Hello,

We sell garden and camping tools, and we need a folding pruning saw for gardeners, fruit growers and campers. They carry it all day and cut with one hand. We expect to sell 100,000 a year.

It should cut green and dry branches up to 100 mm thick, with at least 80 mm of stroke left. A strong user pulls with 150 N and bears down with 30 N at mid blade. The saw must not fold on the fingers if it jams on the push stroke, and it must not open in a bag. Users release it with one gloved thumb, using no more than 30 N wherever the thumb lands on the control. Folded, no tooth point may be within reach of a hand.

Folded, it has to fit a pouch 350 mm deep and 25 mm thick. Please keep it under 300 g. It must hang on our 6 mm shop hooks and carry our flat 14 x 28 mm label on the side.

It will be used in rain, sap and wet sawdust, and people will rinse it under a tap. The handle must not slip in a wet glove. Blades go blunt, so the owner must be able to change one with a single ordinary screwdriver.

The factory cost should stay below 6 euros, boxed. If a cheaper material does the job with a fair margin, take it.

The saw will be built by a general hand-tool factory. It has forging, machining, casting, plastics, woodworking, presswork, heat treatment, grinding and coating, and the usual suppliers of wire parts, fasteners, bearings and extrusions.

Please send us a design with your reasons, and tell us plainly where it falls short.

Regards,
Purchasing, garden tools

**Design reasoning**

**What the branch does to the saw**

A 100 mm branch and an 80 mm stroke call for at least 180 mm of teeth. The pull acts at the tooth points, 19 mm off the pivot's line, and the feed acts about 125 mm out. Together they turn the blade with 30 x 125 + 150 x 19 = 6,600 N mm, or 6.6 N m, in the opening direction. A jam on the push stroke turns it the other way, so the lock has to hold both ways.

**Cutting on the pull**

A blade that cuts on the push is loaded as a strut. At the start of a cut, when nothing guides its tip, a strip 1.2 mm thick, 33 mm high and 250 mm long buckles at about 38 N. It would need 1.9 mm to carry 150 N, which adds weight and widens the cut. On the pull the blade is in tension, so 1.2 mm is enough.

I give it 46 teeth at 4.1 mm pitch, 209 mm from first point to last. A rounded chip gullet replaces every eighth tooth, so one comes every 32.8 mm and about three are always in a thick branch to carry out wet sawdust. Alternate teeth are set 0.18 mm to either side. The cut is then 1.57 mm wide and the body runs free. The highest bending is at the first gullet, where 28 mm of height is left: about 43 MPa, which is little for hardened steel.

The blade opens through 160 degrees, not 180. The handle then drops toward the tooth side, and a straight pull also presses the teeth into the wood.

**A lock that holds both ways**

A clamping knob is the cheapest lock. At a friction radius of 6.5 mm and a friction of 0.2 on two faces, it needs 6,600 / (2 x 0.2 x 6.5) = 2,500 N of clamp, and twice that once the faces are oily. A spring leaf behind the heel holds against folding only, and needs a second catch to keep the saw shut.

I choose a rocking lever on the spine. Its claw drops into one of two notches in the blade's heel, so one part locks the saw open and shut. The thumb rocks it 11 degrees, and the claw then clears the 16 mm heel by 0.4 mm.

The claw's front face is an arc of 18.5 mm radius about the lever's own pin. The sawing load, 6,600 / 15 = 440 N, therefore points through the pin and cannot lift the claw out. The same face stops the blade at nearly the same angle whether the lever is pressed or not. The rear face is a wedge about 4 degrees off its path. Even oiled, at a friction of 0.1 (5.7 degrees), it should not slide out under a push.

The open notch is 0.4 mm wider than the claw, to allow for paint and scatter, and 1.2 mm deeper. The spring sinks the claw further, to take up part of that play. A load can push a sunk claw back to its nominal depth, where the arc holds it. In the closed notch an 8 degree ramp wedges the blade against a rib in the handle.

**Fitting it into 20 mm**

The lever is 10.4 mm wide and runs in an 11 mm pocket. In a handle 20 mm thick that leaves about 4.5 mm of cheek on each side for the pin. The screw head and nut are sunk below the surface, so nothing adds to the 20 mm.

**One moulding as the frame**

Two handle halves would need screws along their length and somebody to drive them. One moulded core needs only the pivot screw. It is parted on the blade's plane, with one slide from the belly for the blade groove and one from the spine for the lever pocket. The groove is 9 mm wide, far more than the blade needs. This cores out the cheeks to about 3.5 mm under the rubber, makes the slide stiff, and lets sawdust fall out or be rinsed out.

The cost target settles the material. Glass-filled nylon or a metal bush at the pivot would last longer, but plain ABS carries the load:

- At the lever pin, 440 / (2 x 3 x 4.5) = 16 MPa.
- At the pivot, the claw's 440 N and the 150 N pull add up to 590 N. The far cheek has the least bearing, about 2.5 mm on the 6 mm shoulder once the pads are closed on the blade. With half the load it sees about 20 MPa.
- At the neck, 60 mm behind the pivot, the core is bent by at most 30 x 185 + 150 x 20 = 8,600 N mm. Counting only 25 mm of height in each 3.5 mm cheek, that is 8,600 x 6 / (2 x 3.5 x 25²) = 12 MPa.

ABS yields at about 40 MPa.

The grip is a 2 mm skin of TPE, 60 Shore A, moulded over the core in a second mould. It bonds to the ABS, wraps the spine and runs round two raised inlays on each side, which lock it in place. A fine groove borders the inlays where the second mould shuts off. The butt is hooked to keep the hand from slipping off. The finger hollow in front of it is kept shallow, which may cost some grip: 6 mm deeper, it would leave a few points of the folded blade about 1 mm outside the rubber's lip. Now the lip stands at least 4.5 mm beyond them. The hanging hole clears a 7.9 mm circle, and each side has a 16 x 32 mm label panel.

**Making the blade and the lever**

At 100,000 a year a die pays for itself. The blade is stamped from hardened and tempered O1 tool steel strip, with hole, notches, gullets and tooth set done in the die. That avoids hardening a long thin blank that would warp. The points are impulse hardened to about 60 HRC, the blade is painted, and the bevels are ground last.

The lever needs a claw, a spring seat, thumb ribs and even walls. A steel pressing with 1.6 mm walls would need a claw this thick, over 3 mm, welded in. A zinc die casting gives all of it in one shot, and only the pin hole is drilled and reamed. The claw bears on 3.4 mm of its arc across the 1.2 mm blade: 440 / (3.4 x 1.2) = 108 MPa, about half of zinc's yield.

**A pivot the owner can undo**

A rivet is cheaper but ends the saw's life with its first blade. I use a bought shoulder screw, 6 x 9 mm with M5 thread, with slot and cross recess. A nylon-insert nut sits in a six-sided pocket, so one screwdriver is enough. The shoulder ends 0.9 mm short of the nut, so the screw sets how firmly a wave washer presses two pads on the heel, and can take up wear. The lever pin is a bought 3 mm stainless pin, knurled at one end to bite into one cheek. The spring is coiled from 0.7 mm stainless wire.

**Order of assembly**

1. Mould the core, then the grip over it.
2. Stand the spring in the pocket, lay the lever over it and press in the pin.
3. Hold the tail down and slide the greased heel between the chamfered pads.
4. Drop in the nut, then fit washer and screw from the other side.
5. Tighten, back off until the blade swings smoothly, and try both locks.

**Check against the brief**

- Branch and stroke: met. 209 mm of teeth leave 109 mm of stroke on a 100 mm branch.
- Pull and feed: met for a single load, by the stresses above. Wear is to be tested, because 20 MPa at the unbushed pivot is near what ABS stands in long repetition. Unless the test clears it, the pivot needs a metal bush, which is not drawn.
- No folding on a jam, no opening in a bag: to be tested, oiled and dirty.
- Thumb force: missed. The pressed spring gives an estimated 24 N, 13.5 mm from the pin. On the rear rib, 16.3 mm out, the thumb needs 20 N. On the middle rib it needs 39 N, and the front rib lies almost over the pin and does nothing. Before release, the ribs must all lie at least as far from the pin as the rear one does now, with the rest of the lever out of the thumb's reach. The longer tail takes its pocket into the neck, whose strength has to be worked out again, and gives way to a lighter push, so the lock must also be tried in a tight fist and a full bag.
- Covered points: missed when the blade is pushed aside. While it lies straight, the gap on each side is (9 - 1.2) / 2 = 3.9 mm, too narrow for a finger to reach 4.5 mm down to the points. But one or two newtons bend the thin blade against the far wall. The gap is then 7.8 mm, and a slim fingertip may reach the points in the finger hollow. Before release, the folded tip must be held sideways, by a guide that also catches a blade folded a little askew, and the gap must be tried with small fingers. Neither this guide nor the change to the lever is in the model yet: it still has the short tail with the present ribs, and nothing beside the blade's tip.
- Pouch: met, 311 mm long and 20 mm thick, against 350 and 25 mm.
- Mass: met, 230 g against 300 g.
- Hook and label: met, with 7.9 mm for the 6 mm hook and 16 x 32 mm for the 14 x 28 mm label.
- Rain, sap and rinsing: to be tested. Nothing is sealed, and the ground bevels are bare steel that will rust if left wet. They must be plated or lacquered after grinding, which is not planned yet.
- Wet grip: to be tested.
- Blade change: met, with one screwdriver. The nut is only dropped into its pocket and can fall out while the screw is off. The pocket still has to get small ribs that grip it.
- Cost: not costed, so the 6 euros are not shown. Parts, assembly and box must be priced before release, and plain carbon strip steel compared with O1 for the blade. The single frame moulding, bare ABS bearings, stamped teeth and bought fasteners help to keep the cost down.

Two more points stay open. The thinnest claw in the widest notch may leave 1 to 2 degrees of play, some 4 to 9 mm at the tip; this is an estimate to be tested. If it is too much, claw and notch need closer tolerances, so that the 0.4 mm gap can be made smaller. An overtightened screw binds the blade and has to be backed off.

design.py (build123d, millimetres) builds the pieces and their assembly, and ends with product, the parts list, where each made piece names the folder of its shop programs. Its other words: bodies: what moves as one, the first standing still; joins: how the copies of a body hold; joints: a tree, each at 0 in the pose drawn; after: joints that move first; holds_by: the pair that keeps a setting, or hand, or load; lifted: off the floor for this move; stops: copies that meet at the end of a range; springs: their two ends; order: each copy with the way it comes from, and how far; show: about six seconds of the product at work; in_place: wound, tied or threaded where it sits; yearly: how many are made in a year; spec: the ratings, loads, sizes and flows of such a product.

FILE: design.py
import math
from functools import cache
from itertools import accumulate, cycle

from build123d import *
from build123d.topology import SkipClean


# Handle: origin on the pivot in the blade's plane, +x toward the spine, +y toward the front of the head.
HALF = 10  # half its thickness; the far side mirrors the near one but for the nut's pocket
SKIN, WALL = 2, 3.5  # of the rubber and of the core
FULLNESS, SIDE_LEAN = 2.4, 0.06  # the edges round off as a superellipse that leans in for draft
RISES = (0, 0.22, 0.44, 0.64, 0.8, 0.91, 0.975, 1)  # heights of its sections, as shares of HALF
DRAFT, SLIDE_DRAFT = 1.5, 0.6
# Round the handle: a point of the rim (x, y), and where its rounding meets the flat face (x, y).
HEAD = [(23, -43, 19, -41), (22.5, -30, 19, -30), (22, -10, 18.5, -10), (22, 9, 18.5, 9), (22, 19.5, 18.5, 17.5),
        (17.5, 24, 15.5, 20.5), (8, 24, 8, 20.5), (-3, 20, -1.5, 17), (-13.5, 12.5, -10.5, 10.5), (-17.5, 1, -14, 0.5),
        (-17.5, -15, -14, -15), (-18.5, -32, -14, -32), (-21, -44, -15, -46)]
BELLY = [(-26.5, -53.5, -18.5, -57), (-39, -76.5, -29, -80), (-49.5, -105, -39, -108), (-57, -135, -46, -137),
         (-60.5, -165, -50, -166), (-69.5, -187.5, -58.5, -190.5), (-77, -204, -67, -210.5), (-82.5, -214.5, -76, -224.5)]  # the last three cover the tooth points
BUTT = [(-91, -220.5, -88, -229), (-101.5, -220.5, -98, -226.5), (-106, -223, -101, -228), (-106.5, -233, -101, -235),
        (-102.5, -250, -97.5, -248), (-95, -264, -91, -259.5), (-88, -268.5, -87, -262), (-80.5, -265, -82.5, -259.5),
        (-61.5, -248.5, -67, -242.5)]
SPINE = [(-41.5, -221.5, -50, -217), (-30.5, -194, -39.5, -191), (-23, -160, -32, -158), (-17, -127, -26, -124.5),
         (-8.5, -97, -18, -93.5), (-1.5, -77.5, -10, -72), (9, -63.5, 2.5, -57.5), (18.5, -53.5, 14, -50.5)]
# Where the rubber ends: from the belly round the front inlay to the spine, and round the rear inlay.
FRONT_INLAY = [(-29, -44), (-23.5, -49.5), (-20.5, -55), (-20, -63.5), (-23.5, -71), (-30.5, -84), (-36.5, -100),
               (-40, -116), (-40, -128.5), (-35.5, -137), (-32.5, -145), (-31, -150), (-28.5, -151.5), (-26, -150),
               (-23, -141), (-21.5, -127), (-22.5, -114), (-23.5, -100), (-20.5, -85), (-12, -71), (0, -60),
               (12, -55.5), (25, -57)]
REAR_INLAY = [(-44.5, -140.5), (-46.5, -142), (-48, -146.5), (-50, -154), (-51.5, -166), (-50.5, -178), (-50.5, -191),
              (-54.5, -208), (-62, -224.5), (-72, -234.5), (-82, -239), (-87, -241.5), (-87.5, -246.5), (-85, -253.5),
              (-80.5, -256.5), (-75, -254.5), (-62, -240), (-49, -221), (-39, -200), (-33, -180), (-33.5, -165),
              (-37.5, -155.5), (-40.5, -148), (-42, -142)]
SEAM_INSET, SEAM_DEPTH, SEAM_STEP = 0.25, 0.5, 1.8  # shut-off groove along the rubber's edge
LABEL_Y, LABEL_W, LABEL_L, LABEL_R, LABEL_DEPTH, LABEL_DRAFT = -25.5, 16, 32, 3, 0.4, 50
ARROW, ARROW_DEEPEST = [(-12.5, -44), (-7, -59), (11, -47.5), (-4, -51.5)], (-5.5, -55.5, HALF - 1.3)  # sunk arrowhead
HANG_HOLE, HANG_LIP = [(-84, -244, 2), (-80, -253.5, 2), (-64.5, -238, 2.3)], 1  # corners and their radii; its rounded mouth
BEYOND_HEAD, REACH = 30, 150  # how far cutting shapes run past the handle

# Blade groove and lever pocket
GROOVE_W, GROOVE_END = 9, (-85.5, -262)  # it cores out the cheeks as far as the butt, and takes a blade that is folded a little askew
FLOOR_R = 2.5  # the groove's floor is rounded into the cheeks, so that the wall stays even round the spine
NECK_WALL = 5  # of the spine at the head, where no rubber lies
SLIT_W = 2.9  # the open blade leaves the head through this
THROAT_FRONT, THROAT_REAR, THROAT_X = 7.5, -47.5, 18  # the groove is as wide as the pocket inside the head
POCKET_W, POCKET_FRONT, POCKET_REAR, POCKET_NOSE = 11, 20, -39, [(5, 20, 8), (-11, 10.2, 0.8)]
PAD_R, PAD_GAP, PAD_LEAD = 10, 1.4, 0.6  # pads that bear on the blade's heel, chamfered to lead it in
LAND_ALONG = (246, 248.5)  # the folded blade's plain tip rests on a rib across the groove, between these x of its own
SILL_ALONG, SILL_GAP = (20.5, 24), 1  # the wall between groove and pocket stops short of its heel

# Pivot: pan head screw with slot and cross recess, shoulder 6 and thread M5 as in ISO 7379; DIN 137 wave washer; DIN 985 lock nut.
# The shoulder bears in both cheeks but ends short of the nut, so that the screw sets how hard the washer presses the pads
SHOULDER_D, SHOULDER_L, THREAD_D, THREAD_L, THREAD_PITCH = 6, 9, 5, 6.5, 0.8
TAKE_UP = 0.9  # from shoulder to nut: 0.2 closes the pads on the blade, the rest is for scatter and wear
HEAD_D, HEAD_H, HEAD_SIDE, SCREW_TURN = 11, 3.3, 1.5, 65
DRIVE_W, DRIVE_DEPTH, CROSS_D, CROSS_DEPTH = 1.4, 1.8, 7, 3
WASHER_ID, WASHER_OD, WASHER_T, WASHER_H = 6.4, 12, 0.5, 0.7  # its height as fitted, from 1.3 when free
NUT_AF, NUT_H, NUT_COLLAR, NUT_FLOOR, NUT_PLAY = 8, 3.5, 1.5, 3.9, 0.1
BORE_D, BORE_FLOOR, PIVOT_HOLE = 14, SHOULDER_L + TAKE_UP - NUT_FLOOR - WASHER_H, 6.05

# Blade: origin on the pivot, x along the blade, +y toward the teeth.
BLADE_TURN = 246  # where the folded blade points
BACK = [(3, -18), (35, -20.1), (70, -20.7), (135, -18.8), (195, -12.5), (243, -4)]
PITCH, TEETH, FIRST_ROOT, ROOT_Y, ROOT_R, TIP_Y, TIP_AT = 4.1, 52, 28.1, 12.3, 0.2, 19, 1.8
CHIP_FIRST, CHIP_EVERY = 5, 8  # a chip gullet takes the place of every eighth tooth
CHIP = [(0, ROOT_Y, 0.6), (-0.6, 7.8, 1.6), (6.4, 11.2, 1.8), (4.6, 14.2, 0.6)]  # its corners, from that tooth's root
SWING, BLADE_T, HEEL_R, BLADE_HOLE, CORNER_R = 160, 1.2, 16, 6.1, 0.5
BLADE_TIP = [(250, ROOT_Y, 1), (251, -2.2, 5)]  # its corners, past the last tooth
BEVEL, BEVEL_FROM, SET_ANGLE, SET_Y = 60, 1.6, 3, 15.5  # alternate teeth are ground and set to opposite sides

# Lever: origin on its pin, as it stands when locked.
PIN_AT, PIN_D, LEVER_HOLE = (16.5, -15.5), 3, 3.05
KNURL_D, KNURL_L, KNURL_END, KNURL_RIDGES = 3.25, 3.5, 0.5, 12  # bites into the near cheek and stays out of the lever
LEVER_W, LEVER_R, NOSE_R, LEVER_DRAFT = 10.4, 1.2, 2.5, 1
LEVER_BACK, TAIL_MID = [(13, -18.2), (10.4, -1), (10.1, 32.8)], (7.1, -20.8)
RIBS, RIB_FIRST, RIB_PITCH, RIB_R, RIB_L, RIB_SUNK = 5, 2, 4, 0.8, 7, 0.25
ROCK, SKIRT_X, LEVER_WALL, INSIDE_R = 11, -4, 1.6, 0.4  # its stroke in degrees, and its hollow side
SKIRT = [tuple(Vector(SKIRT_X, y).rotate(Axis.Z, ROCK))[:2] for y in (3, -22.6)]  # lies flat on the pocket's floor when pressed
LEVER_RIM = [(4.7, 33.5), (3.9, 27), (-2, 20), (-2, 13), *SKIRT]
HOLLOW = [(-8, -24.2), (10.7, -17.3), (8.4, -1.4), (8, 31), (-8, 32.5)]
NOSE_SLOT = (7, 32)  # floor of the slot that keeps the nose off the open blade's back
# The claw's front face is an arc about the pin: the sawing load cannot lift it out, and it stops the blade even when pressed.
# Its rear face is a self-locking wedge, 4 degrees off its path at the notch's mouth, which bears a load toward closing
CLAW_R, CLAW_TIP, CLAW_REAR, CLAW_TAPER, CLAW_L = 18.5, 12, (-3, 15.1), 2, 9  # CLAW_TIP: degrees round the arc
OPEN_PLAY = 0.4  # behind the claw in the open notch, so that the thickest claw goes home: paint 0.06, casting 0.25, stamping 0.05
NOTCH_GAP = 1.2  # a thinner claw sinks up to so much deeper, and takes up that play
SHUT_RAMP, SHUT_PLAY = 8, 0.8  # a ramp in the closed notch wedges the blade against its rib; room behind the claw there
SPRING_D, SPRING_WIRE, SPRING_FITTED, SPRING_FREE, SPRING_Y = 5, 0.7, 13, 17.5, -29
PIP_D, PIP_H = 3.4, 2  # a pip locates each end of the spring
SEAT_X = PIN_AT[0] + SKIRT_X  # the spring stands on this floor, and the pressed tail stops on it


def tan(degrees):
    return math.tan(math.radians(degrees))


ON_BASE = (Align.CENTER, Align.CENTER, Align.MIN)
ON_FLOOR = Pos(0, 0, HALF)
ON_BLADE = Rot(0, 0, BLADE_TURN)
ON_LEVER = Pos(*PIN_AT)
ON_SPRING = Pos(SEAT_X, SPRING_Y) * Rot(0, 90, 0)
LAND = [tuple((ON_BLADE * Pos(x, ROOT_Y)).position)[:2] for x in LAND_ALONG]
SILL = [tuple((ON_BLADE * Pos(x, HEEL_R + SILL_GAP)).position)[:2] for x in SILL_ALONG]
LEAN, STEP_LEAN = REACH * tan(SLIDE_DRAFT), 0.2  # draft of a long and of a short wall of groove or pocket
ROOTS = [FIRST_ROOT + k * PITCH for k in range(TEETH + 1)]
CHIPS = range(CHIP_FIRST, TEETH - 1, CHIP_EVERY)
CUTTERS = list(zip((ROOTS[k] for k in range(TEETH) if k not in CHIPS), cycle((1, -1))))  # each tooth's root, and its side: 23 and 23
SET = (TIP_Y - SET_Y) * tan(SET_ANGLE)


def rounded(corners):
    """A face through corners (x, y) or (x, y, radius)."""
    with BuildSketch() as sketch:
        Polygon(*[c[:2] for c in corners], align=None)
        for r in {c[2] for c in corners if len(c) == 3}:
            vertices = sketch.vertices()
            fillet([vertices.sort_by_distance((*c[:2], 0))[0] for c in corners if c[2:] == (r,)], r)
    return sketch.sketch


def wedge(x, width, draft):
    """A slab about z = 0 that has this width at x, and widens by draft on each side toward +x (toward -x, if negative)."""
    runs = (-REACH / 3, 1.5 * REACH) if draft > 0 else (-1.5 * REACH, REACH / 3)
    (x0, z0), (x1, z1) = ((x + run, width / 2 + run * tan(draft)) for run in runs)
    with BuildPart() as slab:
        with BuildSketch(Plane.XZ):
            Polygon((x0, -z0), (x1, -z1), (x1, z1), (x0, z0), align=None)
        extrude(amount=2 * REACH, both=True)
    return slab.part


def knots(points, closed):
    """The distance along a row of points to each of them."""
    return [0, *accumulate(math.dist(a[:2], b[:2]) for a, b in zip(points, points[1:] + points[:closed]))]


def under(row, depth):
    """The point so far inside the handle's rim."""
    rim, flat = Vector(row[:2]), Vector(row[2:])
    return rim + (flat - rim).normalized() * depth


@cache
def form(depth=0):
    """The upper half of the handle's outer form, or of the form that lies so far under its surface."""
    rows, sections = HEAD + BELLY + BUTT + SPINE, []
    for rise in RISES:
        inward = (1 - SIDE_LEAN) * (1 - (1 - rise**FULLNESS) ** (1 / FULLNESS)) + SIDE_LEAN * rise
        points = [under(r, depth) * (1 - inward) + Vector(r[2:]) * inward + (0, 0, rise * (HALF - depth)) for r in rows]
        sections.append(Wire(Edge.make_spline(points, periodic=True, parameters=knots(rows, True))))
    return Solid.make_loft(sections)


def borders(inset):
    """The front and the rear line where the rubber ends, moved so far into the bare plastic."""
    lines = []
    for points, closed in ((FRONT_INLAY, False), (REAR_INLAY, True)):
        line = Edge.make_spline(points, periodic=closed)
        moved = [Vector(p) + line.tangent_at(Vector(p)).rotate(Axis.Z, 90) * inset for p in points]
        lines.append(Edge.make_spline(moved, periodic=closed, parameters=knots(points, closed)))
    return lines


@cache
def bare():
    """Drafted prisms over the head and both inlays, where no rubber lies."""
    levels = []
    for z in (-1, HALF + 1):
        front, rear = borders((z - HALF) * tan(DRAFT))
        head = Wire.make_polygon([front @ 1, (BEYOND_HEAD, BEYOND_HEAD), (-BEYOND_HEAD, BEYOND_HEAD), front @ 0], close=False)
        levels.append([Pos(0, 0, z) * wire for wire in (Wire([front, *head.edges()]), Wire(rear))])
    return Part([Solid.make_loft(pair, ruled=True) for pair in zip(*levels)])


def seam(line):
    """A V-groove that follows a line over the surface of the handle."""
    steps, closed, sections = round(line.length / SEAM_STEP), line.is_closed, []
    for t in ((k + 0.5) / steps for k in range(steps)):
        for point, out in form().find_intersection_points(Axis(line @ t, (0, 0, 1))):
            if point.Z > HALF / 2:
                across = out.cross(line % t).normalized()
                sections.append([point + (out * up + across * side) * SEAM_DEPTH for up, side in ((-1, 0), (1, 2), (1, -2))])
    rails = [Edge.make_spline(list(p), periodic=closed, parameters=list(range(len(p) + closed))) for p in zip(*sections)]
    sides = [Face.make_surface_from_curves(a, b) for a, b in zip(rails, rails[1:] + rails[:1])]
    ends = [Face(Wire.make_polygon(sections[k])) for k in (0, -1) if not closed]
    return Solid(Shell(sides + ends)).fix()


@cache
def outside():
    """The upper half of the finished handle's outside."""
    with SkipClean(), BuildPart() as half:
        add(form())
        add([seam(line) for line in borders(SEAM_INSET)], mode=Mode.SUBTRACT, clean=False)
    return half.part


def pads():
    """The two bosses that bear on the blade's heel."""
    with BuildPart() as bosses:
        with Locations((0, 0, PAD_GAP / 2)):
            Cylinder(PAD_R, HALF, align=ON_BASE)
        chamfer(bosses.edges().sort_by(Axis.Z)[0], PAD_LEAD)
        mirror(about=Plane.XY)
    return bosses.part


@cache
def pocket():
    """The room for the lever and its spring, open toward the spine."""
    plan = [(REACH, POCKET_REAR - LEAN), (REACH, POCKET_FRONT + LEAN), *POCKET_NOSE, (0, PAD_R), (0, SILL[0][1]),
            (SEAT_X, SILL[0][1] - STEP_LEAN), (SEAT_X, POCKET_REAR)]
    with BuildPart() as room:
        extrude(rounded(plan), HALF, both=True)
        add(wedge(SEAT_X, POCKET_W, SLIDE_DRAFT), mode=Mode.INTERSECT)
        add(pads(), mode=Mode.SUBTRACT)
        with Locations(ON_SPRING):
            Cone(PIP_D / 2, PIP_D / 3, PIP_H, align=ON_BASE, mode=Mode.SUBTRACT)
    return room.part


@cache
def groove():
    """The room for the blade, open toward the belly and through the front of the head."""
    floor = [under(row, SKIN + WALL) for row in BUTT[-1:] + SPINE[:-1]] + [under(SPINE[-1], NECK_WALL)]
    behind = POCKET_REAR - WALL
    with BuildPart() as trough:
        with BuildSketch():
            with BuildLine():
                Spline(GROOVE_END, *floor)
                Polyline(floor[-1], (floor[-1].X, THROAT_REAR + 1), (-REACH, THROAT_REAR + 1), (-REACH, GROOVE_END[1] - LEAN), GROOVE_END)
            make_face()
            add(rounded([*LAND, (0, LAND[1][1] - LEAN), (0, LAND[0][1] + LEAN)]), mode=Mode.SUBTRACT)
        extrude(amount=HALF, both=True)
        add(ON_BLADE * Rot(0, 0, -90) * wedge(-TIP_Y, GROOVE_W, SLIDE_DRAFT), mode=Mode.INTERSECT)
        fillet(trough.edges().filter_by(GeomType.BSPLINE), FLOOR_R)
    throat = rounded([(-REACH, THROAT_FRONT + LEAN), (-REACH, THROAT_REAR - LEAN), (THROAT_X, THROAT_REAR, 1),
                      (THROAT_X, behind - STEP_LEAN, 1), (SEAT_X - WALL, behind), (SEAT_X - WALL, SILL[1][1] - STEP_LEAN),
                      SILL[1], SILL[0], (0, SILL[0][1]), (0, THROAT_FRONT)])
    slit = rounded([(-REACH, 0), (0, 0), (0, PAD_R + 1), (BEYOND_HEAD, PAD_R + 1), (BEYOND_HEAD, BEYOND_HEAD), (-REACH, BEYOND_HEAD + LEAN)])
    with BuildPart() as room:
        add(trough.part)
        for plan, slab in ((throat, wedge(0, POCKET_W, -SLIDE_DRAFT)), (slit, wedge(0, SLIT_W, -SLIDE_DRAFT))):
            add(extrude(plan, HALF, both=True, mode=Mode.PRIVATE) & slab)
        add([pads(), pocket()], mode=Mode.SUBTRACT)
    return room.part


def hang_hole():
    """The upper half of the hanging hole, with its rounded mouth."""
    with BuildPart() as plate:
        with Locations(HANG_HOLE[0][:2]):
            block = Box(BEYOND_HEAD * 2, BEYOND_HEAD * 2, HALF + HANG_LIP / 10, align=ON_BASE)
        extrude(rounded(HANG_HOLE), HALF + 1, dir=(0, 0, 1), taper=-DRAFT, mode=Mode.SUBTRACT)
        fillet(plate.faces().sort_by(Axis.Z)[-1].inner_wires()[0].edges(), HANG_LIP)
    return block - plate.part


@cache
def cheek():
    """The outside of the core's upper half."""
    room = Solid.make_box(2 * REACH, 4 * REACH, 2 * REACH, Plane((-REACH, -2 * REACH, -0.5)))
    arrow = Solid.make_loft([Wire.make_polygon([(x, y, HALF) for x, y in ARROW]), Vertex(*ARROW_DEEPEST)])
    whole, eye = outside(), hang_hole()
    with SkipClean(), BuildPart() as half:
        add(whole, clean=False)
        add(room - bare() - form(SKIN), mode=Mode.SUBTRACT, clean=False)  # where the rubber lies
        add([arrow, eye], mode=Mode.SUBTRACT, clean=False)
        with BuildSketch(Plane.XY.offset(HALF - LABEL_DEPTH)):
            with Locations((0, LABEL_Y)):
                RectangleRounded(LABEL_W, LABEL_L, LABEL_R)
        extrude(amount=1, taper=-LABEL_DRAFT, mode=Mode.SUBTRACT, clean=False)
        with BuildSketch():
            Circle(PIVOT_HOLE / 2)
            with Locations(PIN_AT):
                Circle(PIN_D / 2)
        extrude(amount=HALF + 1, mode=Mode.SUBTRACT, clean=False)
    return half.part


def counterbored(half, floor):
    with SkipClean(), BuildPart() as bored:
        add(half, clean=False)
        with BuildSketch(Plane.XY.offset(floor)):
            Circle(BORE_D / 2 - (HALF - floor) * tan(DRAFT))
        extrude(amount=HALF, taper=-DRAFT, mode=Mode.SUBTRACT, clean=False)
    return bored.solid()


def with_seats(half):
    """A half with the counterbore for the screw, and its mirror image with a shallower one round the pocket for the nut."""
    near, shallow = counterbored(half, BORE_FLOOR), counterbored(half, NUT_FLOOR + NUT_H)
    with SkipClean(), BuildPart() as far:
        add(shallow, clean=False)
        with BuildSketch(Plane.XY.offset(NUT_FLOOR)):
            RegularPolygon((NUT_AF + NUT_PLAY) / 2, 6, major_radius=False)
        extrude(amount=HALF, taper=-SLIDE_DRAFT, mode=Mode.SUBTRACT, clean=False)
    return near, far.solid().mirror(Plane.XY)


def make_core():
    whole, rooms = cheek(), (groove(), pocket())
    with SkipClean(), BuildPart() as half:
        add(whole, clean=False)
        for room in rooms:
            add(room, mode=Mode.SUBTRACT, clean=False)
    near, far = with_seats(half.part)
    return near.fuse(far, glue=True)


def make_grip():
    with SkipClean(), BuildPart() as half:
        add(outside(), clean=False)
        add(bare() + form(SKIN), mode=Mode.SUBTRACT, clean=False)
        add(groove(), mode=Mode.SUBTRACT, clean=False)
    return half.solid().fuse(half.solid().mirror(Plane.XY), glue=True)


def claw(deeper=0, play=0):
    """The section of the lever's claw; made deeper, the notch that takes it."""
    tip = CLAW_TIP + math.degrees(deeper / CLAW_R)
    front = [Vector(0, CLAW_R).rotate(Axis.Z, turn) for turn in (tip, tip / 2, 0)]
    rear = [(CLAW_REAR[0] + run, CLAW_REAR[1] - play - run * tan(CLAW_TAPER)) for run in (-deeper, CLAW_L - CLAW_REAR[0])]
    with BuildSketch() as section:
        with BuildLine():
            ThreePointArc(*front)
            Polyline(front[-1], (CLAW_L, CLAW_R + CLAW_L * tan(LEVER_DRAFT)), rear[1], rear[0], front[0])
        make_face()
        fillet(section.vertices().sort_by(Axis.X)[:2], CORNER_R)
    return section.sketch


def notches():
    """The blade's open notch, with the stop shoulder beside it, and its closed notch"""
    corner = claw().edges().filter_by(GeomType.CIRCLE).sort_by(Axis.X)[0].arc_center  # the claw rides on the ramp with this one
    closed = claw(NOTCH_GAP, SHUT_PLAY).rotate(Axis(corner, (0, 0, 1)), SHUT_RAMP)
    return [ON_BLADE.inverse() * Rot(0, 0, turn) * ON_LEVER * notch for turn, notch in ((SWING, claw(NOTCH_GAP, OPEN_PLAY)), (0, closed))]


def toothed_edge():
    """The corners of the row of teeth, from the heel to the tip."""
    corners = [(FIRST_ROOT - 1, HEEL_R)]
    for k, x in enumerate(ROOTS[:-1]):
        if k in CHIPS:
            corners += [(x + dx, y, r) for dx, y, r in CHIP]
        else:
            corners += [(x, ROOT_Y, ROOT_R)] * (k - 1 not in CHIPS) + [(x + TIP_AT, TIP_Y)]
    return corners + [(ROOTS[-1], ROOT_Y)]


@cache
def blade_outline():
    """The blade as it is stamped."""
    with BuildSketch() as outline:
        add(rounded([(0, HEEL_R), *toothed_edge(), *BLADE_TIP, BACK[-1], (0, 0)][::-1]))
        with BuildLine():
            Spline(*BACK)
            Polyline(BACK[-1], (0, 0), BACK[0])
        make_face()
        Circle(HEEL_R)
        add(notches(), mode=Mode.SUBTRACT)
        Circle(BLADE_HOLE / 2, mode=Mode.SUBTRACT)
    return outline.sketch

def flanks(x, start=BEVEL_FROM):
    """The two cutting edges of the tooth whose root is at x, with the metal on their left, run on past the point."""
    front, point, rear = Vector(x + PITCH, ROOT_Y), Vector(x + TIP_AT, TIP_Y), Vector(x, ROOT_Y)
    up_front, up_rear = (point - front).normalized(), (point - rear).normalized()
    return [(front + up_front * start, point + up_front), (point + up_rear, rear + up_rear * start)]

def make_blade():
    t = BLADE_T / 2
    with BuildPart() as strip:  # flat, with a tongue bent aside for each tooth
        with Locations((0, SET_Y)):
            Box(4 * REACH, REACH, BLADE_T, align=(Align.CENTER, Align.MAX, Align.CENTER))
        Box(2 * FIRST_ROOT, 2 * TIP_Y, BLADE_T)  # the heel
        for side in (1, -1):
            y, z = 2 * TIP_Y - SET_Y, 2 * side * SET
            with BuildSketch(*[Plane.YZ.offset(x + PITCH / 2) for x, s in CUTTERS if s == side]):
                Polygon((SET_Y, -t), (y, z - t), (y, z + t), (SET_Y, t), align=None)
            extrude(amount=0.45 * PITCH, both=True)
    with BuildPart() as blade:
        extrude(blade_outline(), BLADE_T, both=True)
        add(strip.part, mode=Mode.INTERSECT)
        for side in (1, -1):
            for start, end in flanks(0):  # bevels
                along, run = end - start, BLADE_T / tan(BEVEL)
                with BuildSketch(*[Plane(start + (x, 0, s * (t + SET)), along.rotate(Axis.Z, 90), along) for x, s in CUTTERS if s == side]):
                    Polygon((-run / 2, side * t), (1.5 * run, -3 * side * t), (-run / 2, -3 * side * t), align=None)
                extrude(amount=along.length, mode=Mode.SUBTRACT)
    return blade.part


@cache
def lever_outside():
    with BuildPart() as rib:
        Cylinder(RIB_R, RIB_L)
        fillet(rib.edges().filter_by(GeomType.CIRCLE), RIB_R - 0.1)
    with BuildPart() as lever:
        with BuildSketch() as profile:
            with BuildLine():
                back = ThreePointArc(*LEVER_BACK)
                Polyline(LEVER_BACK[-1], *LEVER_RIM)
                ThreePointArc(LEVER_RIM[-1], TAIL_MID, LEVER_BACK[0])
            make_face()
            fillet(profile.vertices().sort_by_distance((*LEVER_BACK[-1], 0))[0], NOSE_R)
        extrude(amount=LEVER_W, both=True)
        add(wedge(SKIRT_X, LEVER_W, -LEVER_DRAFT), mode=Mode.INTERSECT)
        sides = lever.edges() - lever.edges().filter_by(Axis.Z)
        fillet([e for e in sides if min(v.X for v in e.vertices()) > LEVER_RIM[0][0] - 0.1], LEVER_R)  # back and nose
        with Locations(*[back @ ((RIB_FIRST + k * RIB_PITCH) / back.length) - (RIB_SUNK, 0) for k in range(RIBS)]):
            add(rib.part)
    return lever.part


def lever_casting():
    with BuildPart() as hollow:
        with BuildSketch():
            with BuildLine():
                ThreePointArc(*HOLLOW[1:4])
                Polyline(*HOLLOW[3:], *HOLLOW[:2])
            make_face()
            add(claw(), mode=Mode.SUBTRACT)
        extrude(amount=LEVER_W, both=True)
        add(wedge(SKIRT_X, LEVER_W - 2 * LEVER_WALL, -DRAFT), mode=Mode.INTERSECT)
        fillet([e for e in hollow.edges() if e.center().X > 0], INSIDE_R)
        with Locations(ON_LEVER.inverse() * ON_SPRING * Pos(0, 0, SPRING_FITTED)):  # spring seat and pip
            Cone(SPRING_D / 2, SPRING_D / 2 + 1, WALL, align=ON_BASE, mode=Mode.SUBTRACT)
            Cone(PIP_D / 2, PIP_D / 3, PIP_H, rotation=(180, 0, 0), align=ON_BASE, mode=Mode.SUBTRACT)
    with BuildPart() as lever:
        add(lever_outside())
        add(hollow.part, mode=Mode.SUBTRACT)
        with Locations(NOSE_SLOT):
            Box(WALL, 2 * WALL, SLIT_W, align=(Align.MAX, Align.CENTER, Align.CENTER), mode=Mode.SUBTRACT)
        extrude(claw(), (LEVER_W - LEVER_WALL) / 2, both=True)
    return lever.part


def make_lever():
    with BuildPart() as lever:
        add(lever_casting())
        Hole(LEVER_HOLE / 2)
    return lever.part


def make_spring():
    with BuildPart() as spring:
        Cylinder(SPRING_D / 2, SPRING_FITTED, align=ON_BASE)
        Hole(SPRING_D / 2 - SPRING_WIRE)
    return spring.part


def make_pin():
    with BuildPart() as pin:
        Cylinder(PIN_D / 2, 2 * HALF, align=ON_BASE)
        chamfer(pin.edges().filter_by(GeomType.CIRCLE), PIN_D / 10)
        with BuildSketch(Plane.XY.offset(2 * HALF - KNURL_END)):
            with PolarLocations(PIN_D / 2, KNURL_RIDGES):
                RegularPolygon((KNURL_D - PIN_D) / 2, 3)
        extrude(amount=-KNURL_L)
    return pin.part


def make_screw():
    tip = -SHOULDER_L - THREAD_L
    with BuildPart() as screw:
        with BuildSketch(Plane.XZ):
            with BuildLine():
                Polyline((0, HEAD_H), (0, tip), (THREAD_D / 2, tip), (THREAD_D / 2, -SHOULDER_L), (SHOULDER_D / 2, -SHOULDER_L),
                         (SHOULDER_D / 2, 0), (HEAD_D / 2, 0), (HEAD_D / 2, HEAD_SIDE))
                EllipticalCenterArc((0, HEAD_SIDE), HEAD_D / 2, HEAD_H - HEAD_SIDE, start_angle=0, arc_size=90)
            make_face()
        revolve(axis=Axis.Z)
        chamfer(screw.edges().sort_by(Axis.Z)[0], THREAD_PITCH / 2)
        with Locations((0, 0, HEAD_H)):  # slot
            Box(2 * HEAD_D, DRIVE_W, 2 * DRIVE_DEPTH, mode=Mode.SUBTRACT)
        with BuildSketch(Plane.XZ, Plane.YZ):  # cross recess
            Polygon((-CROSS_D / 2, HEAD_H), (-1, HEAD_H - CROSS_DEPTH), (1, HEAD_H - CROSS_DEPTH), (CROSS_D / 2, HEAD_H), align=None)
        extrude(amount=DRIVE_W / 2, both=True, mode=Mode.SUBTRACT)
        with BuildSketch(Plane.XY.offset(HEAD_H)):
            RegularPolygon(CROSS_D / 3, 4)
        extrude(amount=-CROSS_DEPTH, taper=15, mode=Mode.SUBTRACT)
    return screw.part


def make_washer():
    with BuildPart() as washer:
        Cylinder(WASHER_OD / 2, WASHER_T, align=ON_BASE)
        Hole(WASHER_ID / 2)
    return washer.part


def make_nut():
    with BuildPart() as nut:
        with BuildSketch():
            RegularPolygon(NUT_AF / 2, 6, major_radius=False)
        extrude(amount=NUT_H)
        Cylinder(0.47 * NUT_AF, NUT_H + NUT_COLLAR, align=ON_BASE)
        fillet(nut.edges().sort_by(Axis.Z)[-1], NUT_COLLAR / 2)
        Hole(THREAD_D / 2)
    return nut.part


if __name__ == "__main__":
    assembly = Compound(children=[
        ON_FLOOR * make_core(),  # Handle core-1
        ON_FLOOR * make_grip(),  # Grip-1
        ON_FLOOR * ON_BLADE * make_blade(),  # Blade-1
        ON_FLOOR * ON_LEVER * make_lever(),  # Lock lever-1
        ON_FLOOR * ON_SPRING * make_spring(),  # Lever spring-1
        Pos(*PIN_AT) * make_pin(),  # Lever pin-1
        ON_FLOOR * Pos(0, 0, BORE_FLOOR) * make_washer(),  # Wave washer-1
        ON_FLOOR * Pos(0, 0, BORE_FLOOR + WASHER_H) * Rot(0, 0, SCREW_TURN) * make_screw(),  # Pivot screw-1
        ON_FLOOR * Pos(0, 0, -NUT_FLOOR) * Rot(180, 0, 0) * make_nut(),  # Lock nut-1
    ])

product = {
    "name": "Folding pruning saw",
    "yearly": 100000,
    "pieces": {
        "Handle core": {"folder": "core", "material": "ABS", "finish": "white plastic"},
        "Grip": {"folder": "grip", "material": "TPE", "finish": "black rubber"},
        "Blade": {"folder": "blade", "material": "tool steel O1", "finish": "#4b4b4e paint"},
        "Lock lever": {"folder": "lever", "material": "zinc", "finish": "#c8c9cb paint"},
        "Lever spring": {"folder": "spring", "material": "stainless steel 304"},
        "Lever pin": {"bought": f"knurled pin {PIN_D}x{2 * HALF}, hardened", "finish": "stainless steel", "material": "stainless steel 420"},
        "Pivot screw": {"bought": f"pan head shoulder screw {SHOULDER_D}x{SHOULDER_L}, M{THREAD_D}, cross and slot", "material": "bolt steel 23MnB4",
                        "finish": "nickel", "threads": [{"male": True, "d": THREAD_D, "pitch": THREAD_PITCH,
                                                         "from": [0, 0, -SHOULDER_L], "to": [0, 0, -SHOULDER_L - THREAD_L]}]},
        "Wave washer": {"bought": f"DIN137 M{SHOULDER_D}", "finish": "zinc steel"},
        "Lock nut": {"bought": f"nylon-insert lock nut DIN 985 M{THREAD_D}", "material": "cold-heading steel C10C", "finish": "zinc steel",
                     "threads": [{"male": False, "d": THREAD_D, "pitch": THREAD_PITCH, "from": [0, 0, 0], "to": [0, 0, NUT_H + NUT_COLLAR]}]}},
    "bodies": {"handle": ["Handle core-1"], "blade": ["Blade-1"], "lever": ["Lock lever-1"]},
    "joins": [["Grip-1", "Handle core-1", "overmould"], ["Lever pin-1", "Handle core-1", "press"]],
    "joints": [
        {"name": "lock", "type": "hinge", "on": "handle", "moves": "lever", "at": [*PIN_AT, HALF], "axis": [0, 0, -1], "range": [0, ROCK]},
        # Opened in the hand. The lever is pressed only to leave a notch; between the notches the claw rides on the heel,
        # and the friction of the pivot holds the blade
        {"name": "fold", "type": "hinge", "on": "handle", "moves": "blade", "at": [0, 0, HALF], "axis": [0, 0, -1], "range": [0, SWING],
         "after": {"lock": ROCK}, "lifted": True, "holds_by": ["Lock lever-1", "Blade-1"]}],
    "stops": [
        {"joint": "lock", "at": 0, "between": ["Lock lever-1", "Blade-1"]},
        {"joint": "lock", "at": ROCK, "between": ["Lock lever-1", "Handle core-1"]},
        {"joint": "fold", "at": 0, "between": ["Blade-1", "Handle core-1"]},
        {"joint": "fold", "at": SWING, "between": ["Blade-1", "Lock lever-1"]}],
    "springs": [{"copy": "Lever spring-1", "from": ["handle", [SEAT_X, SPRING_Y, HALF]],
                 "to": ["lever", [SEAT_X + SPRING_FITTED, SPRING_Y, HALF]]}],
    "order": [
        {"put": ["Handle core-1"]},
        {"put": ["Grip-1"], "in_place": "poured"},  # injected round the core in a second mould
        {"put": ["Lever spring-1"], "from": [1, 0, 0], "travel": 30},
        {"put": ["Lock lever-1"], "from": [1, 0, 0], "travel": 30},
        {"put": ["Lever pin-1"], "from": [0, 0, 1], "travel": 25},
        {"put": ["Blade-1"], "from": [-1, -tan(SHUT_RAMP), 0], "travel": 60},
        {"put": ["Lock nut-1"], "from": [0, 0, -1], "travel": 15},
        {"put": ["Wave washer-1"], "from": [0, 0, 1], "travel": 15},
        {"put": ["Pivot screw-1"], "from": [0, 0, 1], "travel": 25}],
    "show": [
        {"move": {"lock": ROCK}, "seconds": 0.5}, {"move": {"fold": SWING}, "seconds": 1.8}, {"move": {"lock": 0}, "seconds": 0.3},
        {"move": {"lock": 0}, "seconds": 1},
        {"move": {"lock": ROCK}, "seconds": 0.5}, {"move": {"fold": 0}, "seconds": 1.6}, {"move": {"lock": 0}, "seconds": 0.3}],
    "spec": {"grams": 230, "use": "hand held, outdoor",
             "loads": [{"joint": "lock", "newtons": 40}, {"joint": "fold", "newton_metres": 6.6}]},  # thumb; 30 N feed and 150 N pull at mid blade
}
